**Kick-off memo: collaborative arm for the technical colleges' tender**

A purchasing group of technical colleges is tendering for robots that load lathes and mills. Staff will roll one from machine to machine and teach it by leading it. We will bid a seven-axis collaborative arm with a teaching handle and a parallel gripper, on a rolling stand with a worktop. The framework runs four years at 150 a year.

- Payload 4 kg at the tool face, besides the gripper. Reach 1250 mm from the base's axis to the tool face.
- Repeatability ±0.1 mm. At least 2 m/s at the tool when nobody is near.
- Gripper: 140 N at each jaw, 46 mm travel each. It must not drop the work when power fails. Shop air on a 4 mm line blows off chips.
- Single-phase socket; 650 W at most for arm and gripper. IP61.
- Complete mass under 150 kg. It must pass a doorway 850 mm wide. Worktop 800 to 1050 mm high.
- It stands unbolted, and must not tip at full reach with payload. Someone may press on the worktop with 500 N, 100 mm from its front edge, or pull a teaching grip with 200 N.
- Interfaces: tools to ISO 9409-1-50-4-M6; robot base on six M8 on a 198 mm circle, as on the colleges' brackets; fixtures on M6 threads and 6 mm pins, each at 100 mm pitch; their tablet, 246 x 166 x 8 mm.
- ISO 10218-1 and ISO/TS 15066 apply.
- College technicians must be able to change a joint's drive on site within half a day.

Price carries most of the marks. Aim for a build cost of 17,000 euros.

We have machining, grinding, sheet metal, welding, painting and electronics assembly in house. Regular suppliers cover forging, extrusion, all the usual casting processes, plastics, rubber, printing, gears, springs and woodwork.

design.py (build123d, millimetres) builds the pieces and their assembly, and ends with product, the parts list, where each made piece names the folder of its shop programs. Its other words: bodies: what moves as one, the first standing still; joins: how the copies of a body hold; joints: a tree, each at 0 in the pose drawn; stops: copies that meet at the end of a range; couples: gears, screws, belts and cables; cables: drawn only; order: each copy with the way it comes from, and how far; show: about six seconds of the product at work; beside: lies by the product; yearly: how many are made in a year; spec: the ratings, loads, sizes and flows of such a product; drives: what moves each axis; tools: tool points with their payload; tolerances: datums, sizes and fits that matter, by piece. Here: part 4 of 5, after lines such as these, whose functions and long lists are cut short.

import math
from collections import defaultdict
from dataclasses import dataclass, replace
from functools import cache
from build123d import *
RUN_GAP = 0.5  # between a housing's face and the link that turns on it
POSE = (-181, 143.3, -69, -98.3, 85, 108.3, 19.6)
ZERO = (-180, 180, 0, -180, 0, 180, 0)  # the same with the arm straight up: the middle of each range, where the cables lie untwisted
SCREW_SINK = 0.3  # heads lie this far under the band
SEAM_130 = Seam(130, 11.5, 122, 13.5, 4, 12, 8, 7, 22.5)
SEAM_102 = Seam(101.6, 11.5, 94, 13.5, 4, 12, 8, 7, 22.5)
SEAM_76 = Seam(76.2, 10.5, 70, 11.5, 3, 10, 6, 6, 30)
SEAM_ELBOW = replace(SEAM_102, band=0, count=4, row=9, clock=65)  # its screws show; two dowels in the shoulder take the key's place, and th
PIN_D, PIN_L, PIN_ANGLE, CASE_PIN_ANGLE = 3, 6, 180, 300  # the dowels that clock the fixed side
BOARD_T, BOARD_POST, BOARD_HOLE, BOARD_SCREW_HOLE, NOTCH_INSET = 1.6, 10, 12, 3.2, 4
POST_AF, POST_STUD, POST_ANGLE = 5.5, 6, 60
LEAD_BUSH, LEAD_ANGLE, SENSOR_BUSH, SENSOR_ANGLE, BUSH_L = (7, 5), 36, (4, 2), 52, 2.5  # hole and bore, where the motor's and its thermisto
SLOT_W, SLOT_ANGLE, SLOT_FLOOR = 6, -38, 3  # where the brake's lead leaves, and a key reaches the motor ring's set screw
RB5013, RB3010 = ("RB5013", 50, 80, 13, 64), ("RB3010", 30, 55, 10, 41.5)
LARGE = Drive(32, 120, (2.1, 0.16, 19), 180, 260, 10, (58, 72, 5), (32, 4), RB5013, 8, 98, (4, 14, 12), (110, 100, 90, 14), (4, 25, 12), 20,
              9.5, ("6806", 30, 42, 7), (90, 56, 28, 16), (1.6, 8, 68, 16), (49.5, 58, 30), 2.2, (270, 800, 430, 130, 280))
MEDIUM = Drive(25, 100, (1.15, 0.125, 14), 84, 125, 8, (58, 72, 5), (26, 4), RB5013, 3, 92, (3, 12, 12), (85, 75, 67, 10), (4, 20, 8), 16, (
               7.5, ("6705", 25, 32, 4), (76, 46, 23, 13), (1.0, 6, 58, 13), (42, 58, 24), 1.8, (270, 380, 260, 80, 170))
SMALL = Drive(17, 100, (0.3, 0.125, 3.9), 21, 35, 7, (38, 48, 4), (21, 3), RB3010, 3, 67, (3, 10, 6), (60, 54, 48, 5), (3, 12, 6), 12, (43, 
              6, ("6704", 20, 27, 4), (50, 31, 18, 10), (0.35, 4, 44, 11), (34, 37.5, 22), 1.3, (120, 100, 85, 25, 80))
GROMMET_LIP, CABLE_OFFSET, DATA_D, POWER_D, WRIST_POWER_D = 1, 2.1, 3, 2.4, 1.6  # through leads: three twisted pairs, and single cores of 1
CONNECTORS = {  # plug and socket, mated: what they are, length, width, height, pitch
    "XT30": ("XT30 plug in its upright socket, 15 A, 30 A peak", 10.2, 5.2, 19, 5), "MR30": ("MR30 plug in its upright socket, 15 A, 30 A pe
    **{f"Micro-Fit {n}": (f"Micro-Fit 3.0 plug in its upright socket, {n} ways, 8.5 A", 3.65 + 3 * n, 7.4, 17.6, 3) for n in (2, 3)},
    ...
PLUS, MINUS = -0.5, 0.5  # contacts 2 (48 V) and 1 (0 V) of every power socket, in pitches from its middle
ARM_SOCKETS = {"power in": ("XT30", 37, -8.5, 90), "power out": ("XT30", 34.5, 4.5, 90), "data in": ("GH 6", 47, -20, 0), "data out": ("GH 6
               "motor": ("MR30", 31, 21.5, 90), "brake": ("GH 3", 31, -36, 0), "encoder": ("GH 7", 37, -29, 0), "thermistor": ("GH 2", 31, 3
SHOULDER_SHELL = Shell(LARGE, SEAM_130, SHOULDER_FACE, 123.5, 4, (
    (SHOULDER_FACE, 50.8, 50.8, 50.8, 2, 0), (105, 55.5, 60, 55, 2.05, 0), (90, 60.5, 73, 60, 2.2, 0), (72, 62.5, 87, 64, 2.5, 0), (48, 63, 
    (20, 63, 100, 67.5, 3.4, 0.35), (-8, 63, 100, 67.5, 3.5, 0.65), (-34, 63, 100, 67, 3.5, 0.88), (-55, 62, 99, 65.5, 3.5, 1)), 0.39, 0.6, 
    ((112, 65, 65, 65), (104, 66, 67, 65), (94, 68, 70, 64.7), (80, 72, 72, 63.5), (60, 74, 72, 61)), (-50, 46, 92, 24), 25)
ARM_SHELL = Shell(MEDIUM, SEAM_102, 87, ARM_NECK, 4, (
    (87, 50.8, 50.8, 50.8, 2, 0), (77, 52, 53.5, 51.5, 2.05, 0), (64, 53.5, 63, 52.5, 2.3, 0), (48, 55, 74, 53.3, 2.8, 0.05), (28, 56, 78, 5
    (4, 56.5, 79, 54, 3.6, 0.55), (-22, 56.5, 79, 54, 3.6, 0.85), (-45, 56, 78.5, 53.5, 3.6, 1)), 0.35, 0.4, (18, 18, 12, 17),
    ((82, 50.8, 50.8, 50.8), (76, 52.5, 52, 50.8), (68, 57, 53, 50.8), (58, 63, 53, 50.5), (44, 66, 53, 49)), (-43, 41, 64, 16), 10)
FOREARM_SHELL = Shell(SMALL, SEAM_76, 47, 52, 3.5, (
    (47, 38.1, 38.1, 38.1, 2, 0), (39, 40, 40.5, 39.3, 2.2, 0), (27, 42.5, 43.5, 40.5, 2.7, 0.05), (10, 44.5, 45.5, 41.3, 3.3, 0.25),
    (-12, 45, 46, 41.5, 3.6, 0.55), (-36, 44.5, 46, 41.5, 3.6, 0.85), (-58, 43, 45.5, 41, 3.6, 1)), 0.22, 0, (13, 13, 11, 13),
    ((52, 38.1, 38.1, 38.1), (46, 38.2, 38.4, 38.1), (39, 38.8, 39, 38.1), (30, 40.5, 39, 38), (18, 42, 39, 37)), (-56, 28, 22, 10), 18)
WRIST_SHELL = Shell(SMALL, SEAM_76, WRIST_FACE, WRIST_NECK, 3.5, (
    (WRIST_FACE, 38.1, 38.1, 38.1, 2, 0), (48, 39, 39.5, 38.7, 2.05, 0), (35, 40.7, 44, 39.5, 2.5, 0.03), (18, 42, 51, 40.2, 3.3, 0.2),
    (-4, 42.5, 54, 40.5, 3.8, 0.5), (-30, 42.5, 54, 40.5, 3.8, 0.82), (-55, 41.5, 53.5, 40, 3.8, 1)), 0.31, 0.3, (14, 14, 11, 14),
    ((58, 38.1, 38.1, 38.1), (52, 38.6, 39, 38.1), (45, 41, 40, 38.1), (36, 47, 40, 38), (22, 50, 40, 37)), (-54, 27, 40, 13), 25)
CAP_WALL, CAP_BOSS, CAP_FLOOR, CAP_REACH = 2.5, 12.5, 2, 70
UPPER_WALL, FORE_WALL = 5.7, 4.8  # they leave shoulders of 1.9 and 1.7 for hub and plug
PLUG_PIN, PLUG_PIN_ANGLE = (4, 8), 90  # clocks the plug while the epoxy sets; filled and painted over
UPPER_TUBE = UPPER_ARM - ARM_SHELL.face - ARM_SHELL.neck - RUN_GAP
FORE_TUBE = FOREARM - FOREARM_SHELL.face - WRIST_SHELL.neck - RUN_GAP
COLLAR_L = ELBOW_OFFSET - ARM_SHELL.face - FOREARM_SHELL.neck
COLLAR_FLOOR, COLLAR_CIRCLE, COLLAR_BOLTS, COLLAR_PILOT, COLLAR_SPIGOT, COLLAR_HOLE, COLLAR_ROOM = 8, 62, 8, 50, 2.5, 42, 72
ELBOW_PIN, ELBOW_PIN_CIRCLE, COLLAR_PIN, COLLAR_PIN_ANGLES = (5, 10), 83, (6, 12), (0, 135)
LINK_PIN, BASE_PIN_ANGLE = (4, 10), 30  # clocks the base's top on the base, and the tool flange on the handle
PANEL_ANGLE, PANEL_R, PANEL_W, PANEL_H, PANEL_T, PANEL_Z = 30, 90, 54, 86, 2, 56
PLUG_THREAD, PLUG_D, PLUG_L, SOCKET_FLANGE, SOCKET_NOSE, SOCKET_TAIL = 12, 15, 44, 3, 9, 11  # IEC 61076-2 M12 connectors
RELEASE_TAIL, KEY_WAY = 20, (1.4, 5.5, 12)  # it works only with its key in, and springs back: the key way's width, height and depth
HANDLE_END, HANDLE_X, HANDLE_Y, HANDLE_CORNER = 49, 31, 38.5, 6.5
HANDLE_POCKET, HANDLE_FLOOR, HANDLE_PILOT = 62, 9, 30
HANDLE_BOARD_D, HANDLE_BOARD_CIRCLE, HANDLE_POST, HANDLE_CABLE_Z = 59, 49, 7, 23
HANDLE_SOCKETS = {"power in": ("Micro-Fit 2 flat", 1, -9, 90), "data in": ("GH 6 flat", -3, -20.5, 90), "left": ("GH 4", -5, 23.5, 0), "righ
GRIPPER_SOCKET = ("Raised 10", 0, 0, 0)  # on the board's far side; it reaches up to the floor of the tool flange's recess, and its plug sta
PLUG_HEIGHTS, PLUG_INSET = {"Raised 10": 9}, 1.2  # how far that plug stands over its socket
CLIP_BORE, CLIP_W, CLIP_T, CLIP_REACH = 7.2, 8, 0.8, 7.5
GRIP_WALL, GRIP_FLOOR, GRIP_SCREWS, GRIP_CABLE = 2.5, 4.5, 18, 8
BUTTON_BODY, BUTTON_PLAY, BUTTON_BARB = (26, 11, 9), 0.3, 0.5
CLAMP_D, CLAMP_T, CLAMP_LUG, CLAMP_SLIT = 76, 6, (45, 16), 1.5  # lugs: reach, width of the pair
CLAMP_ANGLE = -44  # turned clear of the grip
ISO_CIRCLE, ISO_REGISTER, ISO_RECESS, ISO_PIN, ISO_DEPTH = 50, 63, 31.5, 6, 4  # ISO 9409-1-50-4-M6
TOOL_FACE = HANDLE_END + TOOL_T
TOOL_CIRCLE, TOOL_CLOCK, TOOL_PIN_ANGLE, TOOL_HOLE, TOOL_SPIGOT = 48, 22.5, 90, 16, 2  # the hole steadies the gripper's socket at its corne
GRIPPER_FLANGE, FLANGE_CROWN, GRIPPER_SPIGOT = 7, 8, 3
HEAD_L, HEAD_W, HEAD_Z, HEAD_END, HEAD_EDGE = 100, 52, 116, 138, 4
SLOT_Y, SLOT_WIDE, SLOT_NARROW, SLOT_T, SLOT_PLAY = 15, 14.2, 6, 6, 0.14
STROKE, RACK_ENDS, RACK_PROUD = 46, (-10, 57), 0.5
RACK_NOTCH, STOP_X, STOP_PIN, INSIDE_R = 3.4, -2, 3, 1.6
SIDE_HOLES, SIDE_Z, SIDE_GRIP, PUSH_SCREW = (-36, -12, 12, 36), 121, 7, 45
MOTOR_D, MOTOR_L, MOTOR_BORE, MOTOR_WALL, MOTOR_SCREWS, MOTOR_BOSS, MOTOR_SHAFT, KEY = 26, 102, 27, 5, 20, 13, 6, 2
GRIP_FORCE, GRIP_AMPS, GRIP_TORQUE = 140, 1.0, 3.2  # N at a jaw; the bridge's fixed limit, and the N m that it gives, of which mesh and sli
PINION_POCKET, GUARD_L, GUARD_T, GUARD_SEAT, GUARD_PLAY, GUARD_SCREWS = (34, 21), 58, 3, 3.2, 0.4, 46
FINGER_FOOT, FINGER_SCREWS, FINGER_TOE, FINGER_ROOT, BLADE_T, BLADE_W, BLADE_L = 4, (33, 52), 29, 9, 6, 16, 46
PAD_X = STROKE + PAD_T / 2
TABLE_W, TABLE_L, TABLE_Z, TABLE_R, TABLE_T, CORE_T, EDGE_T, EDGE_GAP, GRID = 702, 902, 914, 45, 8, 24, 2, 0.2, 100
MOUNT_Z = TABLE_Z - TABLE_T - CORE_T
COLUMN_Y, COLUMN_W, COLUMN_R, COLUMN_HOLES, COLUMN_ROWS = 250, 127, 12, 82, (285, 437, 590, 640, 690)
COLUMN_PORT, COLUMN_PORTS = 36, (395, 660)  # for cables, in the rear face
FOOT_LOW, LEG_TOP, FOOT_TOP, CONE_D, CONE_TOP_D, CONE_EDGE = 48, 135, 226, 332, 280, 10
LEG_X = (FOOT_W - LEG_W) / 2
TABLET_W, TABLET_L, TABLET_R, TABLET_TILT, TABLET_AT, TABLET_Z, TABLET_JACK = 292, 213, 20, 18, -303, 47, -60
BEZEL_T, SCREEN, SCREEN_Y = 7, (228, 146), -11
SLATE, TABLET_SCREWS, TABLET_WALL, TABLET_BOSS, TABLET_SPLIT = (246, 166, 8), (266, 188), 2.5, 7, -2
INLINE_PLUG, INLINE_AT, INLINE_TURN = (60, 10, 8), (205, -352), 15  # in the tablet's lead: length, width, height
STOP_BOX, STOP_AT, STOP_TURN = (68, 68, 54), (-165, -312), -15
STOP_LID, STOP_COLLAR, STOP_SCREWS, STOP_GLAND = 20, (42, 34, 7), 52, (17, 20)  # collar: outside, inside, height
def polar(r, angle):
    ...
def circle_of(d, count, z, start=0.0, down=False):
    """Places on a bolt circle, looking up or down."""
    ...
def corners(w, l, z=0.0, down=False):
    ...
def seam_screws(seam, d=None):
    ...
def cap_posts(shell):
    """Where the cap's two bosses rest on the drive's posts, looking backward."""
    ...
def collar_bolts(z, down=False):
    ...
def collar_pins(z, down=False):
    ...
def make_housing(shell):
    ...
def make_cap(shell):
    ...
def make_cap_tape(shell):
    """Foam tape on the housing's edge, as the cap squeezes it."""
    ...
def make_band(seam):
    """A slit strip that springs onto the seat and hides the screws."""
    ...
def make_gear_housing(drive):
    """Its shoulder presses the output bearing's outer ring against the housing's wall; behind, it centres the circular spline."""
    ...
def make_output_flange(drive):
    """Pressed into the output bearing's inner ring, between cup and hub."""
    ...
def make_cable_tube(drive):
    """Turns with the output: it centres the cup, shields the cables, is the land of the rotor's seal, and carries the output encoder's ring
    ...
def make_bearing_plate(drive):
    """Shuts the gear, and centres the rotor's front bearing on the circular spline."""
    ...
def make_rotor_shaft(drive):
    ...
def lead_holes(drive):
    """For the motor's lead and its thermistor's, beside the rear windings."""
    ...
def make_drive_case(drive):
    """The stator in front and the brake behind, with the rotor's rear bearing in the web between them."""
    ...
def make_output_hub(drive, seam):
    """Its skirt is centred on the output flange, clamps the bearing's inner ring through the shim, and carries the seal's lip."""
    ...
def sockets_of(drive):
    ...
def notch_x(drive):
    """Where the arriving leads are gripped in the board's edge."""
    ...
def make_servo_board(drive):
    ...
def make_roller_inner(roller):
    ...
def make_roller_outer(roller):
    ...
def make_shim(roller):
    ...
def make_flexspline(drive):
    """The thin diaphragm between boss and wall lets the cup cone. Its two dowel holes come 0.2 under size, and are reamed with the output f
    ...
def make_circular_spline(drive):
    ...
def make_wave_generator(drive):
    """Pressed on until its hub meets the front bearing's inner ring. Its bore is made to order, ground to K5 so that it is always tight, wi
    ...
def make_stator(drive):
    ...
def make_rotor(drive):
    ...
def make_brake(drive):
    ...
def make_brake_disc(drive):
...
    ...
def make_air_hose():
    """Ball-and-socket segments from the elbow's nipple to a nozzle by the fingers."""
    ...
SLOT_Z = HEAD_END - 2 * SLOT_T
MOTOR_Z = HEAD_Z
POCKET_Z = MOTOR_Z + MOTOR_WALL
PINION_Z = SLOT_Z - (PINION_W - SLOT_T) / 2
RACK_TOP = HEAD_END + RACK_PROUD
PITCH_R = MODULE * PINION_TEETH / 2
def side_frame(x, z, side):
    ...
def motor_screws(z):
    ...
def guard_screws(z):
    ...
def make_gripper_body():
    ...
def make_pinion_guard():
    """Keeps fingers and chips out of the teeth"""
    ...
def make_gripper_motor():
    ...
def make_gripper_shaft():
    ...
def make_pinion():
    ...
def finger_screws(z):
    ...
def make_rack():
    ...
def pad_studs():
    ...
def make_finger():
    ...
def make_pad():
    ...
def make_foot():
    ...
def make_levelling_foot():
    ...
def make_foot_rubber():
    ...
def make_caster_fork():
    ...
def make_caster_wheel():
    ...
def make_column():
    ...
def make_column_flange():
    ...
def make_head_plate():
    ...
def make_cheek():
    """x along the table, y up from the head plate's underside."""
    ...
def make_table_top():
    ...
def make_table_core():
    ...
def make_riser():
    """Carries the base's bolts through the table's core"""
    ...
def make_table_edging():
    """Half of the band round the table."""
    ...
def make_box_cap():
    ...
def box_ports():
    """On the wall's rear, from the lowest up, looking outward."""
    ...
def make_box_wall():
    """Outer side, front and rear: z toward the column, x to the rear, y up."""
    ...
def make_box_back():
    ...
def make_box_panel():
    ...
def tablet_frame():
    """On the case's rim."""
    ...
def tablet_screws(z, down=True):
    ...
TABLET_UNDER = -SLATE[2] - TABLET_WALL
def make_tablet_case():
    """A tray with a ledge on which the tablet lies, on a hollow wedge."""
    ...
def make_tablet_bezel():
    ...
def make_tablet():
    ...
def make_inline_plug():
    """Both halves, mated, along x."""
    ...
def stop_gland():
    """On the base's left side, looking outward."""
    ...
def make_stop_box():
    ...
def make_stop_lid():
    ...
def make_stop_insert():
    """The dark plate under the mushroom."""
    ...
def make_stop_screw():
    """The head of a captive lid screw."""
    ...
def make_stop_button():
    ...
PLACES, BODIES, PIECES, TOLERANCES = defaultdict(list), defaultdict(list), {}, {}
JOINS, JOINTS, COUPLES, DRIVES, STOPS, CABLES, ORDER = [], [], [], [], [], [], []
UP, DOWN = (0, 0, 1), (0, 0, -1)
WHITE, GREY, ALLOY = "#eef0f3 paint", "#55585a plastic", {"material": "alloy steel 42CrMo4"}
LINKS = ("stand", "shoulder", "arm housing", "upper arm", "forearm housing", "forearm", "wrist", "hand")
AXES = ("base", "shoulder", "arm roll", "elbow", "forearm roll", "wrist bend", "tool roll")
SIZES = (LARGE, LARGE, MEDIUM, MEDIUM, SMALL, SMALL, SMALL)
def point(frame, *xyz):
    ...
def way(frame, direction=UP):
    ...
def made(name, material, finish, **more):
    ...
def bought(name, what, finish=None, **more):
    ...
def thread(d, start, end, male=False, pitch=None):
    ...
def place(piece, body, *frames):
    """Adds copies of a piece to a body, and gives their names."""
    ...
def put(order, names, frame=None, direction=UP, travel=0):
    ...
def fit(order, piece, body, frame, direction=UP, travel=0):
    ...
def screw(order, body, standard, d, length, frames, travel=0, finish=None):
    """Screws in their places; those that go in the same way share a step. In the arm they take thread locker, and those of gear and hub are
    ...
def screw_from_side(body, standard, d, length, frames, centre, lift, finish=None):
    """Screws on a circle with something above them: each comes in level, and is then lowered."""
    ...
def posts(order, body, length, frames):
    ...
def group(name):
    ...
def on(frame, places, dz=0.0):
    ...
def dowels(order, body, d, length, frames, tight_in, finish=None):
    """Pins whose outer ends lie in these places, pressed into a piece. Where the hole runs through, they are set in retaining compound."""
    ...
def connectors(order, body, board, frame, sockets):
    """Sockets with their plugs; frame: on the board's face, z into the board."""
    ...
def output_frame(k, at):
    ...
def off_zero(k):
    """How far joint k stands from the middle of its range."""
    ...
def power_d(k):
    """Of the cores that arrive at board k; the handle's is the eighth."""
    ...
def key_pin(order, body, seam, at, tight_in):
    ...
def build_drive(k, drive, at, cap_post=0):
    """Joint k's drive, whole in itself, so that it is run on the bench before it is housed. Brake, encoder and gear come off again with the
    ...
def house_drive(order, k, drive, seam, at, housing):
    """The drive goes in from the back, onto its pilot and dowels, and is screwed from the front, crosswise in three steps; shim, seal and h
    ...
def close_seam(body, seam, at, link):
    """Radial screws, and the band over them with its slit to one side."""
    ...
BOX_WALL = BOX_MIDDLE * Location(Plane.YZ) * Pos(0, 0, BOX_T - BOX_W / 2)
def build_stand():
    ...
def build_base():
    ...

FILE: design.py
def build_arm(at):
    """Joints 2 to 7, each on the output of the one before. Gives each drive's frame, and the hand's."""
    shells = (("Shoulder", SHOULDER_SHELL, SEAM_102), ("Arm", ARM_SHELL, SEAM_102), ("Arm", ARM_SHELL, SEAM_ELBOW),
              ("Forearm", FOREARM_SHELL, SEAM_76), ("Wrist", WRIST_SHELL, SEAM_76), ("Wrist", WRIST_SHELL, SEAM_76))
    tubes = {3: ("Upper tube", UPPER_TUBE), 5: ("Forearm tube", FORE_TUBE)}
    frames, out = [at], output_frame(0, at)
    for k, (name, shell, next_seam) in enumerate(shells, 1):
        body, seam, neck = LINKS[k], shell.seam, out
        if k in tubes:
            order, neck = group(tubes[k][0].lower()), out * Pos(0, 0, tubes[k][1])
            tube = fit(order, made(tubes[k][0], "aluminium 6061-T6", WHITE), body, out)
            plug = fit(order, made(f"Tube plug {round(seam.bore)}", "aluminium 6061-T6", "aluminium"), body, neck, UP, 40)
            JOINS.append([plug, tube, "glue"])
            dowels(order, body, *PLUG_PIN, on(neck, plug_pin(seam.d), -0.05), plug, WHITE)
            key_pin(order, body, seam, neck, plug)
            put(ORDER, [f"@{tubes[k][0].lower()}"], out, UP, 30)
            close_seam(body, seam, out, tube)
        reach = COLLAR_L if shell is FOREARM_SHELL else RUN_GAP
        own = neck * Pos(0, 0, reach + shell.neck) * Rot(0, 90, 0)
        at = own * Pos(0, 0, shell.face)
        build_drive(k, shell.drive, at, shell.cap_post)
        order = group(f"{AXES[k]} joint")
        housing = fit(order, made(f"{name} housing", "aluminium A356", WHITE), body, own)
        house_drive(order, k, shell.drive, next_seam, at, housing)
        if shell is FOREARM_SHELL:
            dowels(order, body, *COLLAR_PIN, on(out, collar_pins(COLLAR_L - COLLAR_PIN[1] / 2, down=True)), housing)
            fit(order, made("Elbow collar", "aluminium 6061-T6", WHITE), body, out, DOWN, 20)
            screw(order, body, "ISO4762", 4, 16, on(out, collar_bolts(COLLAR_L - COLLAR_FLOOR, down=True)), 45)
        put(ORDER, [f"@{AXES[k]} joint"], neck, UP, 30)
        if shell is FOREARM_SHELL:
            screw(ORDER, body, "ISO10642", SEAM_ELBOW.screw, SEAM_ELBOW.length, on(out, seam_screws(SEAM_ELBOW), -SCREW_SINK))
        else:
            close_seam(body, seam, neck, housing)
        tape = bought(f"{name} cap tape", "self-adhesive white foam tape 4 x 3, cut to length", "#e6e6e0 plastic", material="foam")
        tape = place(tape, body, own)
        ORDER.append({"put": tape, "in_place": "wound"})  # it is stuck on along the edge from the roll
        JOINS.append([*tape, housing, "glue"])
        fit(ORDER, made(f"{name} cap", "PC", "#eeefea plastic" if shell is SHOULDER_SHELL else "#ebe8d2 plastic"), body, own, (-0.3, 0, -1), 90)
        screw(ORDER, body, "ISO4762", 3, 8, on(own, cap_posts(shell), CAP_FLOOR), 45)
        frames.append(at)
        out = output_frame(k, at)
    return frames, out, [shell for _, shell, _ in shells]


def handle_face(hand):
    """On the parts' side of the handle's board, z into the board."""
    return hand * Pos(0, 0, HANDLE_END - HANDLE_FLOOR - HANDLE_POST - BOARD_T) * Rot(0, 0, -TOOL_CLOCK)

def build_hand(hand):
    order, face = group("handle board"), handle_face(hand)
    underside = face * Pos(0, 0, BOARD_T) * Rot(180, 0, 0)
    board = fit(order, made("Handle board", "FR4", "#1d6b3a plastic"), "hand", underside)
    connectors(order, "hand", board, face, HANDLE_SOCKETS.values())
    connectors(order, "hand", board, underside, [GRIPPER_SOCKET])

    order = group("handle")
    hub = fit(order, made("Handle hub", "aluminium 6061-T6", WHITE), "hand", hand)
    posts(order, "hand", HANDLE_POST, on(hand, handle_posts(HANDLE_END - HANDLE_FLOOR)))
    put(order, ["@handle board"], hand, DOWN, 45)
    seats = on(face, circle_of(HANDLE_BOARD_CIRCLE, 3, 0, POST_ANGLE, down=True))
    posts(order, "hand", HANDLE_POST, seats[1:2])
    clip = bought("Cable clip", f"nylon P-clip for a {CLIP_BORE} bundle, M3", "#e6e0cc plastic", material="PA6")
    fit(order, clip, "hand", seats[1] * Pos(0, 0, HANDLE_POST), UP, 30)
    screw(order, "hand", "ISO7380", 3, 6, [seats[0], seats[1] * Pos(0, 0, HANDLE_POST + 2 * CLIP_T), seats[2]], 45)
    bought("Button", "sealed snap-in push button with oval rubber cap, 24 V 50 mA", "#606365 plastic", material="TPE", grams=4)
    for at in on(hand, grip_frames()):
        grip = fit(order, made("Grip", "PA12", GREY), "hand", at, UP, 20)
        screw(order, "hand", "ISO4762", 3, 12, on(at, grip_screws(GRIP_FLOOR)), 60)
        for seat in on(at, button_frames()):
            JOINS.append([fit(order, "Button", "hand", seat, UP, 15), grip, "snap"])  # the end button comes out to reach the screws
    tool = hand * Pos(0, 0, TOOL_FACE)
    dowels(order, "hand", *LINK_PIN, on(hand, tool_pin(HANDLE_END + LINK_PIN[1] / 2)), hub)
    flange_name = fit(order, made("Tool flange", "aluminium 7075-T6", "aluminium"), "hand", hand * Pos(0, 0, HANDLE_END), UP, 15)
    screw(order, "hand", "ISO4762", 4, 12, on(hand, tool_screws(TOOL_FACE - 5)))
    dowels(order, "hand", ISO_PIN, 12, on(tool, circle_of(ISO_CIRCLE, 1, 4.5)), flange_name)
    at = hand * Pos(0, 0, HANDLE_END) * Rot(0, 0, CLAMP_ANGLE)
    JOINS.append([fit(order, made("Clamp ring", "aluminium 6061-T6", "aluminium"), "hand", at, UP, 20), flange_name, "clamp"])
    screw(order, "hand", "ISO4762", 3, CLAMP_LUG[1], on(at, clamp_screw(1)))
    put(ORDER, ["@handle"], hand, UP, 30)
    close_seam("hand", SEAM_76, hand, hub)

    order = group("gripper")
    body = fit(order, made("Gripper body", "aluminium A356", WHITE), "hand", tool)
    what = "planetary gear motor 26 mm, 24 V, 3.8 Nm at 1.2 A, 52 rpm, back-drivable, with encoder, 125 mm leads and a spring-applied 48 V brake that holds 5 Nm at the shaft"
    motor = place(bought("Gripper motor", what, "steel", material="mild steel S235", grams=230, threads=[thread(3, point(p), point(p, 0, 0, -7)) for p in motor_screws(MOTOR_Z)]), "hand", tool)[0]
    shaft = place(bought("Gripper shaft", what, "steel", material="steel C45", grams=6), "pinion", tool)[0]
    put(order, [motor, shaft], tool, DOWN, 150)
    screw(order, "hand", "ISO4762", 3, 10, on(tool, motor_screws(POCKET_Z)), 35)
    jaws, racks, pins = {"upper jaw": tool, "lower jaw": tool * Rot(0, 0, 180)}, {}, {}  # slides and teeth run in PTFE grease
    for jaw, at in jaws.items():
        racks[jaw] = fit(order, made("Rack", "steel C45", "nickel"), jaw, at, (1, 0, 0), 70)
        pins[jaw] = dowels(order, "hand", STOP_PIN, PIN_L, [at * side_frame(STOP_X, SLOT_Z + SLOT_T / 2, -1)], body)

    # Both racks are drawn out to their stops, which times them. The motor is jogged until its key points along them, and the pinion drops into mesh
    pinion = fit(order, made("Pinion", "steel C45", "steel"), "pinion", tool * Pos(0, 0, PINION_Z), UP, 25)
    JOINS.append([pinion, shaft, "glue"])  # the key drives; retaining compound keeps it on
    guard = tool * Pos(0, 0, HEAD_END - GUARD_SEAT)
    fit(order, made("Pinion guard", "aluminium 5052-H32", "aluminium"), "hand", guard, UP, 15)
    screw(order, "hand", "ISO10642", 3, 8, on(guard, guard_screws(GUARD_T)))
    turn = math.degrees(STROKE / PITCH_R)
    JOINTS.append({"name": "grip", "type": "hinge", "on": "hand", "moves": "pinion", "at": point(tool, 0, 0, PINION_Z), "axis": way(tool), "range": [-turn, 0]})
    DRIVES.append({"joint": "grip", "by": [motor, shaft], "rated": GRIP_TORQUE, "peak": GRIP_TORQUE, "speed": 295, "brake": True})
    for jaw, at in jaws.items():
        root = at * Pos(0, 0, RACK_TOP)
        fit(order, made("Finger", "aluminium 7075-T6", "aluminium"), jaw, root, UP, 15)
        screw(order, jaw, "ISO4762", 3, 10, on(root, finger_screws(FINGER_FOOT)), 60)
        fit(order, made("Pad", "silicone", "#5d6060 rubber"), jaw, root * Pos(PAD_X, 0, FINGER_ROOT), UP, 45)
        screw(order, jaw, "ISO7380", 3, 6, on(root, pad_studs()))
        JOINTS.append({"name": jaw, "type": "slide", "on": "hand", "moves": jaw, "at": point(at, 0, -SLOT_Y, SLOT_Z + SLOT_T / 2), "axis": way(at, (1, 0, 0)), "range": [-STROKE, 0]})
        COUPLES.append({"follows": jaw, "drive": "grip", "ratio": STROKE / turn, "between": [racks[jaw], pinion]})
        STOPS.extend({"joint": jaw, "at": end, "between": [racks[jaw], pins[jaw]]} for end in (-STROKE, 0))
    screw(order, "hand", "ISO4762", 4, PUSH_SCREW, on(tool, [side_frame(SIDE_HOLES[0], SIDE_Z, 1)], PUSH_SCREW - SIDE_GRIP), 15, "blackened steel")  # stands out as a finger, held by thread locker
    put(ORDER, ["@gripper"], tool, UP, 20)
    screw_from_side("hand", "ISO4762", 6, 14, on(tool, iso_screws(GRIPPER_FLANGE)), tool, 14.5, "stainless steel")  # under the head, turned with an angled key

    elbow = bought("Air elbow", "mounting block with M5 stud, 4 mm push-in inlet and nipple for 1/4 in segmented hose", "black plastic", material="acetal (POM)", threads=[thread(5, (0, 0, 0), (0, 0, -6), True)])
    elbow = fit(ORDER, elbow, "hand", hand * elbow_frame(), UP, 15)
    hose = fit(ORDER, bought("Air hose", "segmented blow-off hose 1/4 in, with nozzle", GREY, material="acetal (POM)", grams=22), "hand", hand, UP, 10)
    JOINS.append([hose, elbow, "snap"])  # the shop's 4 mm air line, with its valve and regulator, is left out
    return flange_name, tool


TABLET_DECK = Pos(0, TABLET_AT, TABLE_Z) * tablet_frame()
INLINE_FRAME = Pos(*INLINE_AT, TABLE_Z) * Rot(0, 0, INLINE_TURN)
STOP_FRAME = Pos(*STOP_AT, STOP_BOX[1] / 2) * Rot(0, 0, STOP_TURN) * Rot(90, 0, 0)


def build_controls():
    at, deck, order = Pos(0, TABLET_AT, TABLE_Z), TABLET_DECK, group("tablet")
    case = fit(order, made("Tablet case", "ABS", "#6c7072 plastic"), "stand", deck)
    fit(order, bought("Tablet", "10 in touch tablet", "#15171f plastic", material="glass", grams=520), "stand", deck * Pos(0, SCREEN_Y), UP, 20)
    fit(order, made("Tablet bezel", "ABS", "#6c7072 plastic"), "stand", deck, UP, 20)
    screw(order, "stand", "TAPPING", 2.9, 16, on(deck, tablet_screws(TABLET_UNDER)))
    put(ORDER, ["@tablet"], at, UP, 30)
    plug = fit(ORDER, bought("Inline plug", "in-line plug and socket, moulded on, 4 ways", "black plastic", material="TPU"), "stand", INLINE_FRAME, UP, 20)
    JOINS.extend([name, "Table top-1", "rests"] for name in (case, plug))
    what = "emergency stop button in its box, two break contacts, 24 V"
    parts = (("Stop box", "#e8c512 plastic", 100, [Location()]), ("Stop lid", "#e8c512 plastic", 46, [Location()]), ("Stop insert", "black plastic", 2, [Location()]),
             ("Stop button", "#c8202a plastic", 30, [Location()]), ("Stop screw", "#3a3a3a plastic", 0.5, corners(STOP_SCREWS, STOP_SCREWS)))
    names = [name for piece, finish, grams, places in parts for name in place(bought(piece, what, finish, material="PC", grams=grams), "stand", *on(STOP_FRAME, places))]
    put(ORDER, names, Location(), UP, 80)
    return names


build_stand()
DRIVE_FRAMES, HAND, SHELLS = build_arm(build_base())
TOOL_FLANGE, TOOL = build_hand(HAND)
STOP_UNIT = build_controls()


# ================================================================ cables
BEND, LANE, READER_ANGLE, SENSOR_D, LEAD_D, OVER_PARTS = 3.05, 0.8, -22, 1.2, 2, 8  # bend radius in diameters
WAVE, WAVE_TURN = 0.55, 100  # of the through leads: the share of the bore that they spread over, and how far they swing round it
CORE_GAP = 0.6  # between the two power cores where they cross
COLOURS = {PLUS: "#b02020 rubber", MINUS: "black rubber", 0: "#2f9a48 rubber"}  # of the power cores and the data lead
COIL, COIL_Z = ((0, 0), (15, 7), (6, 21), (-17, 14)), 11.4  # corners of the spare length in the handle, and its height over the board
COIL_LAY = (0, 0, 0, 90, 180, 180)  # the bundle turns over along it
BUTTON_LANE = 1.2  # from core to core of the buttons' leads
SLACK_R, SLACK_BENDS, SLACK_OUTLET = 12.8, 9, (-3.6, 2.5)  # the gripper's leads: the corners of their coil, and where they leave the plug, along it and over the socket


def run(body, frame, d, *corners):
    """Points and directions along straight lengths that are joined by bends."""
    corners, r = [Vector(c) for c in corners], BEND * d
    ways = [(b - a).normalized() for a, b in zip(corners, corners[1:])]
    path = [(corners[0], ways[0])]
    for corner, a, b in zip(corners[1:], ways, ways[1:]):
        angle, inward = a.get_angle(b), (b - a * a.dot(b)).normalized()
        start, count = corner - a * r * math.tan(math.radians(angle / 2)), math.ceil(angle / 46)
        path += [(start + a * s * r + inward * (1 - c) * r, a * c + inward * s) for c, s in (polar(1, angle * k / count) for k in range(count + 1))]
    path.append((corners[-1], ways[-1]))
    return [[body, point(frame, *p), way(frame, tuple(v))] for k, (p, v) in enumerate(path) if not k or (p - path[k - 1][0]).length > 0.2]


def beside(corners, offset):
    """The corners of a lead that lies beside a line; offset: at its start."""
    corners, offset = [Vector(c) for c in corners], Vector(offset)
    ways, shifted = [(b - a).normalized() for a, b in zip(corners, corners[1:])], [corners[0] + offset]
    for corner, a, b in zip(corners[1:], ways, ways[1:]):
        offset -= a * (offset.dot(a + b) / a.dot(a + b))
        shifted.append(corner + offset)
        offset -= b * offset.dot(b)
    return shifted + [corners[-1] + offset]


def curve(bodies, frame, place_at, count):
    """Points and directions along a curve from 0 to 1, without its ends; each body has its share of them."""
    return [[bodies[len(bodies) * k // count], point(frame, *place_at(k / count)), way(frame, tuple((Vector(place_at(k / count + 1e-4)) - Vector(place_at(k / count))).normalized()))] for k in range(1, count)]


def drape(*corners):
    """Points and directions along a cable that hangs or lies freely, inside the corners given."""
    corners = [Vector(c) for c in corners]
    knots = [corners[0], *((a + b) / 2 for a, b in zip(corners[1:-1], corners[2:-1])), corners[-1]]
    bows = [Edge.make_bezier(a, corner, b) for a, corner, b in zip(knots, corners[1:], knots[1:])]
    return [["stand", point(Pos(bow @ t)), way(Location(), tuple(bow % t))] for bow in bows for t in (0, 0.25, 0.5, 0.75, 1)[bow is not bows[0]:]]


def cable(d, finish, *runs):
    CABLES.append({"d": d, "finish": finish, "through": [p for points in runs for p in points]})


def contact(socket, number=0.0):
    """Where a lead leaves its plug, over a board's face that looks along -z; number: pitches from the middle."""
    kind, x, y, turn = socket
    _, _, _, height, pitch = CONNECTORS[kind]
    return Vector(x, y, -height) + Vector(polar(number * pitch, turn))


def arch(d, start, end, low=None):
    """Corners of a lead that rises from a board's face at start, bends from the height low on, and comes straight down into a plug at end."""
    r, high = BEND * d, 0.5 - end.Z
    low = high if low is None else low
    slope = math.atan2(high - low, math.dist(start, (end.X, end.Y)) - 2 * r)
    return (*start, -low - r * math.tan(math.pi / 4 - slope / 2)), (end.X, end.Y, -high - r * math.tan(math.pi / 4 + slope / 2)), end


def board_edge(drive, angle):
    """From the axis to one of the board's two deep corners."""
    r, reach, corner = drive.board
    c, s = polar(1, abs(angle))
    return (reach - corner) * c + (r - corner) * s + math.sqrt(corner ** 2 - ((reach - corner) * s - (r - corner) * c) ** 2)


def wire_drive(k, drive, at):
    """The leads of motor, thermistor, brake and encoder go round the board's corners into their plugs."""
    face, sockets, core, windings = at * Pos(0, 0, drive.z_parts), sockets_of(drive), drive.phase_d, drive.stator[0] / 2 - 1.5
    motor_z, sensor_z = (holes.places[0].position.Z for holes in lead_holes(drive))
    leads = [("motor", n, core, LEAD_ANGLE, windings, motor_z + core * (0.87 * abs(n) - 0.6), "#e07818 rubber") for n in (-1, 0, 1)]
    leads += [("thermistor", 0, SENSOR_D, SENSOR_ANGLE, windings, sensor_z, "#e6e6e0 rubber"), ("brake", 0, LEAD_D, SLOT_ANGLE, drive.brake[2] / 2, drive.z_brake - SLOT_FLOOR - LEAD_D, "#2848b0 rubber"),
              ("encoder", 0, LEAD_D, READER_ANGLE, drive.case_d / 2, drive.z_reader - BOARD_T / 2, "light grey rubber")]
    for name, n, d, angle, r, z, finish in leads:
        start, lane = (point(Rot(0, 0, angle), reach, n * apart, 0)[:2] for reach, apart in ((r, d / 2), (board_edge(drive, angle) + LANE + d / 2, d + 0.2)))
        cable(d, finish, run(LINKS[k], face, d, (*start, z - drive.z_parts), (*lane, z - drive.z_parts), *arch(d, lane, contact(sockets[name], n))))


def wire_joint(k, drive, at):
    """Three loose leads are gripped in the middle of board k, and again at the next board, and twist between. They lie in a wave, which gives the length that the twist takes up.

    The power cores make half a turn round each other in the cable tube, so that each has the same contact at both its ends.
    """
    face, last = at * Pos(0, 0, drive.z_parts), k == len(SIZES) - 1
    front = SEAM_76.depth - 6 if last else SHELLS[k].seam.depth
    turn = off_zero(k) if ZERO[k] or last else POSE[k] % 360 - 180  # in the two long tubes the leads also change sides
    for name, n, d, angle in through_leads(power_d(k + 1)):
        start, spread, rear = polar(CABLE_OFFSET, angle), WAVE * drive.tube_bore / 2 - CABLE_OFFSET + n * (d + CORE_GAP), drive.z_board + GROMMET_LIP
        swing = turn - 2 * angle * bool(n)

        def in_tube(t):
            wave = math.sin(math.pi * t) ** 2
            return *polar(CABLE_OFFSET + spread * wave, angle + swing * t * t * (3 - 2 * t) + WAVE_TURN * wave), rear + (front - rear) * t

        leave = run(LINKS[k], face, d, *arch(d, start, contact(sockets_of(drive)[f"{name} out"], n), OVER_PARTS)[::-1], (*start, rear - drive.z_parts))
        end = Vector(point(at, *in_tube(1)))
        arrive = into_handle(name, n, d, end) if last else into_housing(k + 1, name, n, d, end)
        cable(d, COLOURS[n], leave, curve(LINKS[k:k + 2], at, in_tube, 10), arrive)


def into_housing(k, name, n, d, start):
    """Along the neck of housing k, through the grommet in its board's edge, and into the plug."""
    drive, face = SIZES[k], DRIVE_FRAMES[k] * Pos(0, 0, SIZES[k].z_parts)
    x, y, z = point(face.inverse(), *start)
    lane = notch_x(drive) - (z + SHELLS[k - 1].face + drive.z_parts), y
    return run(LINKS[k], face, d, (x, y, z), (*lane, z), *arch(d, lane, contact(sockets_of(drive)[f"{name} in"], n)))


def into_handle(name, n, d, start):
    """A turn of spare length, by which the handle is plugged in before it goes on; then the clip, and the flat plugs."""
    face = handle_face(HAND)
    x, y, z = point(face.inverse(), *start)
    kind, *middle, _ = socket = HANDLE_SOCKETS[f"{name} in"]
    line = [(0, 0, z), *((*corner, -COIL_Z) for corner in COIL), (CLIP_REACH - HANDLE_BOARD_CIRCLE / 2, -CLIP_W / 2 - (d if n else 3 * d), -COIL_Z)]
    coil = [beside(line, point(Rot(0, 0, lay), x, y, 0))[k] for k, lay in enumerate(COIL_LAY)]
    end = Vector(middle[0] - CONNECTORS[kind][2] / 2, contact(socket, n).Y, -CONNECTORS[kind][3] / 2)
    return run("hand", face, d, *coil, end - Vector(BEND * d + 2, 0), end)


def wire_hand():
    face = handle_face(HAND)
    # The gripper's two leads lie coiled round their plug, so that it is held 90 off the tool face while the plug is pushed home or pulled
    kind, (x, rise), motor = GRIPPER_SOCKET[0], SLACK_OUTLET, point(face.inverse() * TOOL, 0, 0, MOTOR_Z - MOTOR_L)[2]
    low, high = BOARD_T + CONNECTORS[kind][3] - PLUG_HEIGHTS[kind] + rise, motor - BEND * LEAD_D
    coil = [Vector(*polar(SLACK_R, 60 - 60 * k), low + (high - low) * (k + 1) / (SLACK_BENDS + 1)) for k in range(SLACK_BENDS + 1)]
    last = coil[-2] + 0.75 * (coil[-1] - coil[-2])
    for turn, finish in ((180, "black rubber"), (0, "light grey rubber")):
        cable(LEAD_D, finish, run("hand", face * Rot(0, 0, turn), LEAD_D, (x, (CONNECTORS[kind][2] - PLUG_INSET) / 2, low), (x, coil[0].Y, low), *coil[:-1], last, (last.X, last.Y, motor)))
    for name, side, grip in zip(("left", "right"), (1, -1), grip_frames()):
        for middle, button in zip((-1, 1), button_frames()):
            for core in (-0.5, 0.5):
                lane, (back, behind) = BUTTON_LANE * (middle + core), (Vector(point(grip * button, 0, 3 * BUTTON_LANE * core, -BUTTON_BODY[2] - more)) for more in (0, 7))
                plug = Vector(point(HAND.inverse() * face, *contact(HANDLE_SOCKETS[name], middle + core)))
                cable(1, "light grey rubber", run("hand", HAND, 1, plug, plug - Vector(0, 0, 3.6), (lane, side * (HANDLE_POCKET / 2 + 1), HANDLE_CABLE_Z - 1),
                                                  (lane, side * (HANDLE_Y + GRIP_FLOOR + 4 - lane), HANDLE_CABLE_Z), behind, back))


def wire_base():
    """From the base's three sockets to the first board, and from the release button to the stop socket."""
    base, face = Pos(0, COLUMN_Y, TABLE_Z), DRIVE_FRAMES[0] * Pos(0, 0, LARGE.z_parts)
    stop, power, data = (face.inverse() * base * panel_frame() * at for at in plug_places(PANEL_T - SOCKET_TAIL))

    def from_tail(tail, across, *inward):
        return [Vector(point(tail, across, 0, -more)) for more in (0, *inward)]

    for n in (PLUS, MINUS):
        tail, end = from_tail(power, 6 * n, 5), contact(ARM_SOCKETS["power in"], n)
        cable(POWER_D, COLOURS[n], run("stand", face, POWER_D, *tail, tail[1] + (tail[1] - tail[0]) * 3 - Vector(0, 0, 14 - 4 * n), (end.X - 10 * n - 5, end.Y - 20, -29 + 3 * n), (end.X, end.Y, -29 + 3 * n), end))
    tail, end = from_tail(data, 0, 19), contact(ARM_SOCKETS["data in"], -1.5)
    cable(DATA_D, "#2f9a48 rubber", run("stand", face, DATA_D, *tail, (tail[1].X + 6, tail[1].Y, -18), (end.X, end.Y, -18), end))
    tail, end = from_tail(stop, -1.5, 30), contact(ARM_SOCKETS["data in"], 1.5)
    cable(LEAD_D, "#8a8c88 rubber", run("stand", face, LEAD_D, *tail, (end.X, end.Y, tail[0].Z), end))
    for n in (-1, 1):
        button, tail = from_tail(face.inverse() * base * release_frame() * Pos(0, -2 * n, -RELEASE_TAIL), 0, 9), from_tail(stop, 2.3 + n, 14 - n)
        cable(SENSOR_D, "#2848b0 rubber", run("stand", face, SENSOR_D, *button, (button[1].X, button[1].Y, tail[0].Z), *tail[::-1]))


def wire_stand():
    """From the base's plugs, the tablet and the stop button to the control box."""
    panel, tip, behind = Pos(0, COLUMN_Y, TABLE_Z) * panel_frame(), PANEL_T + SOCKET_FLANGE + PLUG_L, TABLE_L / 2 + 35
    ports = [Vector(point(p, 0, 0, SOCKET_FLANGE + PLUG_L)) for p in on(BOX_WALL, box_ports())]
    rear, middle = COLUMN_Y + COLUMN_W, COLUMN_Y
    through_column = [(0, rear + 90, COLUMN_PORTS[1]), (0, rear, COLUMN_PORTS[1]), (0, middle, COLUMN_PORTS[1]), (0, middle, COLUMN_PORTS[0]), (0, rear, COLUMN_PORTS[0]), (0, rear + 90, COLUMN_PORTS[0])]
    for k, (seat, end, finish) in enumerate(zip(on(panel, plug_places()), ports[:1:-1], ("#8a8c88 rubber", "black rubber", "#2f9a48 rubber"))):
        start, out, lane = Vector(point(seat, 0, 0, tip)), Vector(point(seat, 0, 0, tip + 50)), 13 * k
        down = [*through_column, (0, behind + 90, end.Z - 30)] if k == 2 else [(0, behind + 90 + lane, end.Z)]
        cable(7 if k == 1 else 6, finish, drape(start, out, (130 + lane, behind + 10 + lane, start.Z), (80 + 3 * lane, behind + 45 + lane, MOUNT_Z - 130), *down, end + Vector(0, 90 + lane, 0), end))
    jack, edge, end = Vector(point(TABLET_DECK, SLATE[0] / 2, TABLET_JACK, -SLATE[2] / 2)), TABLE_W / 2, ports[1]
    near, far, beyond = (Vector(point(INLINE_FRAME, x, 0, INLINE_PLUG[2] / 2)) for x in (0, INLINE_PLUG[0], INLINE_PLUG[0] + 25))
    cable(3, "black rubber", drape(jack, jack + Vector(35, 0, 0), near - (far - near) / 4, near))
    cable(5, "black rubber", drape(far, beyond, (edge - 30, far.Y + 20, TABLE_Z + 30), (edge + 25, far.Y + 15, TABLE_Z + 22), (edge + 25, far.Y + 15, MOUNT_Z - 80), (edge, -200, 200),
                                   (LEG_X + 45, 100, LEG_TOP + 5), (LEG_X + 15, 400, LEG_TOP + 5), (60, behind + 150, 260), end + Vector(0, 130, 0), end))
    gland, side, end = *(Vector(point(STOP_FRAME * stop_gland(), 0, 0, STOP_GLAND[1] + more)) for more in (0, 30)), ports[0]
    cable(5, "#8a8c88 rubber", drape(gland, side, (side.X, side.Y + 46, 8), (-100, -245, 2.6), (-85, -100, 2.6), (-70, 150, 2.6), (end.X, end.Y - 60, 2.6), (end.X, end.Y + 170, 2.6), end + Vector(0, 100, 0), end))


for number, (joint_drive, joint_frame) in enumerate(zip(SIZES, DRIVE_FRAMES)):
    wire_drive(number, joint_drive, joint_frame)
    wire_joint(number, joint_drive, joint_frame)
wire_hand()
wire_base()
wire_stand()


def copies(name, piece):
    return [frame * piece for frame in PLACES[name]]


if __name__ == "__main__":
    assembly = Compound(children=[
        *copies("Foot", make_foot()),  # Foot
        *copies("Caster fork", make_caster_fork()),  # Caster fork
        *copies("Caster wheel", make_caster_wheel()),  # Caster wheel
        *copies("Levelling foot", make_levelling_foot()),  # Levelling foot
        *copies("Foot rubber", make_foot_rubber()),  # Foot rubber
        *copies("Lock nut M16", make_nut(16, 24, 14.8)),  # Lock nut M16
        *copies("Column", make_column()),  # Column
        *copies("Column flange", make_column_flange()),  # Column flange
        *copies("Head plate", make_head_plate()),  # Head plate
        *copies("Cheek", make_cheek()),  # Cheek
        *copies("Table core", make_table_core()),  # Table core
        *copies("Riser", make_riser()),  # Riser
        *copies("Table top", make_table_top()),  # Table top
        *copies("Table edging", make_table_edging()),  # Table edging
        *copies("Box spacer", make_box_spacer()),  # Box spacer
        *copies("Box back", make_box_back()),  # Box back
        *copies("Box wall", make_box_wall()),  # Box wall
        *copies("Panel socket", make_panel_socket()),  # Panel socket
        *copies("Socket nut", make_nut(PLUG_THREAD, 18, 6)),  # Socket nut
        *copies("Box panel", make_box_panel()),  # Box panel
        *copies("Box cap", make_box_cap()),  # Box cap
        *copies("Cable plug", make_cable_plug()),  # Cable plug
        *copies("Output flange 32", make_output_flange(LARGE)),  # Output flange 32
        *copies("Cable tube 32", make_cable_tube(LARGE)),  # Cable tube 32
        *copies("Flexspline 32", make_flexspline(LARGE)),  # Flexspline 32
        *copies("Rotor shaft 32", make_rotor_shaft(LARGE)),  # Rotor shaft 32
        *copies("Rotor 90", make_rotor(LARGE)),  # Rotor 90
        *copies("Bearing 6806 inner", make_bearing_inner(LARGE.bearing)),  # Bearing 6806 inner
        *copies("Bearing 6806 outer", make_bearing_outer(LARGE.bearing)),  # Bearing 6806 outer
        *copies("Bearing plate 32", make_bearing_plate(LARGE)),  # Bearing plate 32
        *copies("Wave generator 32", make_wave_generator(LARGE)),  # Wave generator 32
        *copies("Lip seal 25", make_lip_seal(*tube_seal(LARGE))),  # Lip seal 25
        *copies("Drive case 32", make_drive_case(LARGE)),  # Drive case 32
        *copies("Stator 90", make_stator(LARGE)),  # Stator 90
        *copies("Lead bush", make_bush(*LEAD_BUSH)),  # Lead bush
        *copies("Sensor bush", make_bush(*SENSOR_BUSH)),  # Sensor bush
        *copies("Servo board 32", make_servo_board(LARGE)),  # Servo board 32
        *copies("Connector XT30", make_connector("XT30")),  # Connector XT30
        *copies("Connector GH 6", make_connector("GH 6")),  # Connector GH 6
        *copies("Connector MR30", make_connector("MR30")),  # Connector MR30
        *copies("Connector GH 3", make_connector("GH 3")),  # Connector GH 3
        *copies("Connector GH 7", make_connector("GH 7")),  # Connector GH 7
        *copies("Connector GH 2", make_connector("GH 2")),  # Connector GH 2
        *copies("Board grommet", make_board_grommet(POWER_D)),  # Board grommet
        *copies("Gear housing 32", make_gear_housing(LARGE)),  # Gear housing 32
        *copies("Roller inner RB5013", make_roller_inner(RB5013)),  # Roller inner RB5013
        *copies("Roller outer RB5013", make_roller_outer(RB5013)),  # Roller outer RB5013
        *copies("Circular spline 32", make_circular_spline(LARGE)),  # Circular spline 32
        *copies("Brake 32", make_brake(LARGE)),  # Brake 32
        *copies("Brake disc 32", make_brake_disc(LARGE)),  # Brake disc 32
        *copies("Motor ring 32", make_motor_ring(LARGE)),  # Motor ring 32
        *copies("Encoder reader 32", make_encoder_reader(LARGE)),  # Encoder reader 32
        *copies("Output ring 32", make_output_ring(LARGE)),  # Output ring 32
        *copies("Connector panel", make_connector_panel()),  # Connector panel
        *copies("Base top", make_base_top()),  # Base top
        *copies("Shim 50", make_shim(RB5013)),  # Shim 50

        *copies("Lip seal 58", make_lip_seal(*LARGE.seal)),  # Lip seal 58
        *copies("Output hub 32 x 122", make_output_hub(LARGE, SEAM_130)),  # Output hub 32 x 122
        *copies("Release button", make_release_button()),  # Release button
        *copies("Base", make_base()),  # Base
        *copies("Shoulder housing", make_housing(SHOULDER_SHELL)),  # Shoulder housing
        *copies("Output hub 32 x 94", make_output_hub(LARGE, SEAM_102)),  # Output hub 32 x 94
        *copies("Band 130", make_band(SEAM_130)),  # Band 130
        *copies("Shoulder cap tape", make_cap_tape(SHOULDER_SHELL)),  # Shoulder cap tape
        *copies("Shoulder cap", make_cap(SHOULDER_SHELL)),  # Shoulder cap
        *copies("Output flange 25", make_output_flange(MEDIUM)),  # Output flange 25
        *copies("Cable tube 25", make_cable_tube(MEDIUM)),  # Cable tube 25
        *copies("Flexspline 25", make_flexspline(MEDIUM)),  # Flexspline 25
        *copies("Rotor shaft 25", make_rotor_shaft(MEDIUM)),  # Rotor shaft 25
        *copies("Rotor 76", make_rotor(MEDIUM)),  # Rotor 76
        *copies("Bearing 6705 inner", make_bearing_inner(MEDIUM.bearing)),  # Bearing 6705 inner
        *copies("Bearing 6705 outer", make_bearing_outer(MEDIUM.bearing)),  # Bearing 6705 outer
        *copies("Bearing plate 25", make_bearing_plate(MEDIUM)),  # Bearing plate 25
        *copies("Wave generator 25", make_wave_generator(MEDIUM)),  # Wave generator 25
        *copies("Lip seal 20", make_lip_seal(*tube_seal(MEDIUM))),  # Lip seal 20
        *copies("Drive case 25", make_drive_case(MEDIUM)),  # Drive case 25
        *copies("Stator 76", make_stator(MEDIUM)),  # Stator 76
        *copies("Servo board 25", make_servo_board(MEDIUM)),  # Servo board 25
        *copies("Gear housing 25", make_gear_housing(MEDIUM)),  # Gear housing 25
        *copies("Circular spline 25", make_circular_spline(MEDIUM)),  # Circular spline 25
        *copies("Brake 25", make_brake(MEDIUM)),  # Brake 25
        *copies("Brake disc 25", make_brake_disc(MEDIUM)),  # Brake disc 25
        *copies("Motor ring 25", make_motor_ring(MEDIUM)),  # Motor ring 25
        *copies("Encoder reader 25", make_encoder_reader(MEDIUM)),  # Encoder reader 25
        *copies("Output ring 25", make_output_ring(MEDIUM)),  # Output ring 25
        *copies("Arm housing", make_housing(ARM_SHELL)),  # Arm housing
        *copies("Output hub 25 x 94", make_output_hub(MEDIUM, SEAM_102)),  # Output hub 25 x 94
        *copies("Band 102", make_band(SEAM_102)),  # Band 102
        *copies("Arm cap tape", make_cap_tape(ARM_SHELL)),  # Arm cap tape
        *copies("Arm cap", make_cap(ARM_SHELL)),  # Arm cap
        *copies("Upper tube", make_tube(SEAM_102, UPPER_WALL, UPPER_TUBE)),  # Upper tube
        *copies("Tube plug 94", make_tube_plug(SEAM_102)),  # Tube plug 94
        *copies("Elbow hub", make_output_hub(MEDIUM, SEAM_ELBOW)),  # Elbow hub
        *copies("Wrist grommet", make_board_grommet(WRIST_POWER_D)),  # Wrist grommet
        *copies("Output flange 17", make_output_flange(SMALL)),  # Output flange 17
        *copies("Cable tube 17", make_cable_tube(SMALL)),  # Cable tube 17
        *copies("Flexspline 17", make_flexspline(SMALL)),  # Flexspline 17
        *copies("Rotor shaft 17", make_rotor_shaft(SMALL)),  # Rotor shaft 17
        *copies("Rotor 50", make_rotor(SMALL)),  # Rotor 50
        *copies("Bearing 6704 inner", make_bearing_inner(SMALL.bearing)),  # Bearing 6704 inner
        *copies("Bearing 6704 outer", make_bearing_outer(SMALL.bearing)),  # Bearing 6704 outer
        *copies("Bearing plate 17", make_bearing_plate(SMALL)),  # Bearing plate 17
        *copies("Wave generator 17", make_wave_generator(SMALL)),  # Wave generator 17
        *copies("Lip seal 15", make_lip_seal(*tube_seal(SMALL))),  # Lip seal 15
        *copies("Drive case 17", make_drive_case(SMALL)),  # Drive case 17
        *copies("Stator 50", make_stator(SMALL)),  # Stator 50
        *copies("Servo board 17", make_servo_board(SMALL)),  # Servo board 17
        *copies("Connector Micro-Fit 2", make_connector("Micro-Fit 2")),  # Connector Micro-Fit 2
        *copies("Connector Micro-Fit 2x1", make_connector("Micro-Fit 2x1")),  # Connector Micro-Fit 2x1
        *copies("Connector Micro-Fit 3", make_connector("Micro-Fit 3")),  # Connector Micro-Fit 3
        *copies("Gear housing 17", make_gear_housing(SMALL)),  # Gear housing 17
        *copies("Roller inner RB3010", make_roller_inner(RB3010)),  # Roller inner RB3010
        *copies("Roller outer RB3010", make_roller_outer(RB3010)),  # Roller outer RB3010
        *copies("Circular spline 17", make_circular_spline(SMALL)),  # Circular spline 17
        *copies("Brake 17", make_brake(SMALL)),  # Brake 17
        *copies("Brake disc 17", make_brake_disc(SMALL)),  # Brake disc 17
        *copies("Motor ring 17", make_motor_ring(SMALL)),  # Motor ring 17
        *copies("Encoder reader 17", make_encoder_reader(SMALL)),  # Encoder reader 17
        *copies("Output ring 17", make_output_ring(SMALL)),  # Output ring 17
        *copies("Forearm housing", make_housing(FOREARM_SHELL)),  # Forearm housing
        *copies("Shim 30", make_shim(RB3010)),  # Shim 30
        *copies("Lip seal 38", make_lip_seal(*SMALL.seal)),  # Lip seal 38
        *copies("Output hub 17 x 70", make_output_hub(SMALL, SEAM_76)),  # Output hub 17 x 70
        *copies("Elbow collar", make_elbow_collar()),  # Elbow collar
        *copies("Forearm cap tape", make_cap_tape(FOREARM_SHELL)),  # Forearm cap tape
        *copies("Forearm cap", make_cap(FOREARM_SHELL)),  # Forearm cap
        *copies("Forearm tube", make_tube(SEAM_76, FORE_WALL, FORE_TUBE)),  # Forearm tube
        *copies("Tube plug 70", make_tube_plug(SEAM_76)),  # Tube plug 70
        *copies("Band 76", make_band(SEAM_76)),  # Band 76
        *copies("Wrist housing", make_housing(WRIST_SHELL)),  # Wrist housing
        *copies("Wrist cap tape", make_cap_tape(WRIST_SHELL)),  # Wrist cap tape
        *copies("Wrist cap", make_cap(WRIST_SHELL)),  # Wrist cap
        *copies("Handle board", make_handle_board()),  # Handle board
        *copies("Connector Micro-Fit 2 flat", make_connector("Micro-Fit 2 flat")),  # Connector Micro-Fit 2 flat
        *copies("Connector GH 6 flat", make_connector("GH 6 flat")),  # Connector GH 6 flat
        *copies("Connector GH 4", make_connector("GH 4")),  # Connector GH 4
        *copies("Connector Raised 10", make_connector("Raised 10")),  # Connector Raised 10
        *copies("Handle hub", make_handle_hub()),  # Handle hub
        *copies("Cable clip", make_cable_clip()),  # Cable clip
        *copies("Grip", make_grip()),  # Grip
        *copies("Button", make_button()),  # Button
        *copies("Tool flange", make_tool_flange()),  # Tool flange
        *copies("Clamp ring", make_clamp_ring()),  # Clamp ring
        *copies("Gripper body", make_gripper_body()),  # Gripper body
        *copies("Gripper motor", make_gripper_motor()),  # Gripper motor
        *copies("Gripper shaft", make_gripper_shaft()),  # Gripper shaft
        *copies("Pinion", make_pinion()),  # Pinion
        *copies("Pinion guard", make_pinion_guard()),  # Pinion guard
        *copies("Rack", make_rack()),  # Rack
        *copies("Finger", make_finger()),  # Finger
        *copies("Pad", make_pad()),  # Pad
        *copies("Air elbow", make_air_elbow()),  # Air elbow
        *copies("Air hose", make_air_hose()),  # Air hose
        *copies("Tablet case", make_tablet_case()),  # Tablet case
        *copies("Tablet", make_tablet()),  # Tablet
        *copies("Tablet bezel", make_tablet_bezel()),  # Tablet bezel
        *copies("Inline plug", make_inline_plug()),  # Inline plug
        *copies("Stop box", make_stop_box()),  # Stop box
        *copies("Stop lid", make_stop_lid()),  # Stop lid
        *copies("Stop insert", make_stop_insert()),  # Stop insert
        *copies("Stop button", make_stop_button()),  # Stop button
        *copies("Stop screw", make_stop_screw()),  # Stop screw
        *copies("Button screw M3x6", make_screw("ISO7380", 3, 6)),  # Button screw M3x6
        *copies("Button screw M3x8", make_screw("ISO7380", 3, 8)),  # Button screw M3x8
        *copies("Cap screw M3x8", make_screw("ISO4762", 3, 8)),  # Cap screw M3x8
        *copies("Cap screw M3x10", make_screw("ISO4762", 3, 10)),  # Cap screw M3x10
        *copies("Cap screw M3x12", make_screw("ISO4762", 3, 12)),  # Cap screw M3x12
        *copies("Cap screw M3x16", make_screw("ISO4762", 3, 16)),  # Cap screw M3x16
        *copies("Cap screw M4x12", make_screw("ISO4762", 4, 12)),  # Cap screw M4x12
        *copies("Cap screw M4x14", make_screw("ISO4762", 4, 14)),  # Cap screw M4x14
        *copies("Cap screw M4x16", make_screw("ISO4762", 4, 16)),  # Cap screw M4x16
        *copies("Cap screw M4x20", make_screw("ISO4762", 4, 20)),  # Cap screw M4x20
        *copies("Cap screw M4x25", make_screw("ISO4762", 4, 25)),  # Cap screw M4x25
        *copies("Cap screw M4x45", make_screw("ISO4762", 4, 45)),  # Cap screw M4x45
        *copies("Cap screw M5x12", make_screw("ISO4762", 5, 12)),  # Cap screw M5x12
        *copies("Cap screw M5x16", make_screw("ISO4762", 5, 16)),  # Cap screw M5x16
        *copies("Cap screw M6x12", make_screw("ISO4762", 6, 12)),  # Cap screw M6x12
        *copies("Cap screw M6x14", make_screw("ISO4762", 6, 14)),  # Cap screw M6x14
        *copies("Cap screw M6x16", make_screw("ISO4762", 6, 16)),  # Cap screw M6x16
        *copies("Countersunk screw M3x8", make_screw("ISO10642", 3, 8)),  # Countersunk screw M3x8
        *copies("Countersunk screw M3x10", make_screw("ISO10642", 3, 10)),  # Countersunk screw M3x10
        *copies("Countersunk screw M4x12", make_screw("ISO10642", 4, 12)),  # Countersunk screw M4x12
        *copies("Countersunk screw M6x40", make_screw("ISO10642", 6, 40)),  # Countersunk screw M6x40
        *copies("Countersunk screw M8x25", make_screw("ISO10642", 8, 25)),  # Countersunk screw M8x25
        *copies("Countersunk screw M8x50", make_screw("ISO10642", 8, 50)),  # Countersunk screw M8x50
        *copies("Dowel 3x6", make_dowel(3, 6)),  # Dowel 3x6
        *copies("Dowel 3x8", make_dowel(3, 8)),  # Dowel 3x8
        *copies("Dowel 3x12", make_dowel(3, 12)),  # Dowel 3x12
        *copies("Dowel 3x16", make_dowel(3, 16)),  # Dowel 3x16
        *copies("Dowel 3x20", make_dowel(3, 20)),  # Dowel 3x20
        *copies("Dowel 4x8", make_dowel(4, 8)),  # Dowel 4x8
        *copies("Dowel 4x10", make_dowel(4, 10)),  # Dowel 4x10
        *copies("Dowel 5x10", make_dowel(5, 10)),  # Dowel 5x10
        *copies("Dowel 6x12", make_dowel(6, 12)),  # Dowel 6x12
        *copies("Hardened dowel 3x26", make_dowel(3, 26)),  # Hardened dowel 3x26
        *copies("Hardened dowel 4x32", make_dowel(4, 32)),  # Hardened dowel 4x32
        *copies("Hardened dowel 4x40", make_dowel(4, 40)),  # Hardened dowel 4x40
        *copies("Post M3x7", make_post(7)),  # Post M3x7
        *copies("Post M3x10", make_post(10)),  # Post M3x10
        *copies("Post M3x18", make_post(18)),  # Post M3x18
        *copies("Post M3x25", make_post(25)),  # Post M3x25
        *copies("Set screw M2x6", make_screw("ISO4026", 2, 6)),  # Set screw M2x6
        *copies("Tapping screw 2.9x6.5", make_screw("TAPPING", 2.9, 6.5)),  # Tapping screw 2.9x6.5
        *copies("Tapping screw 2.9x16", make_screw("TAPPING", 2.9, 16)),  # Tapping screw 2.9x16
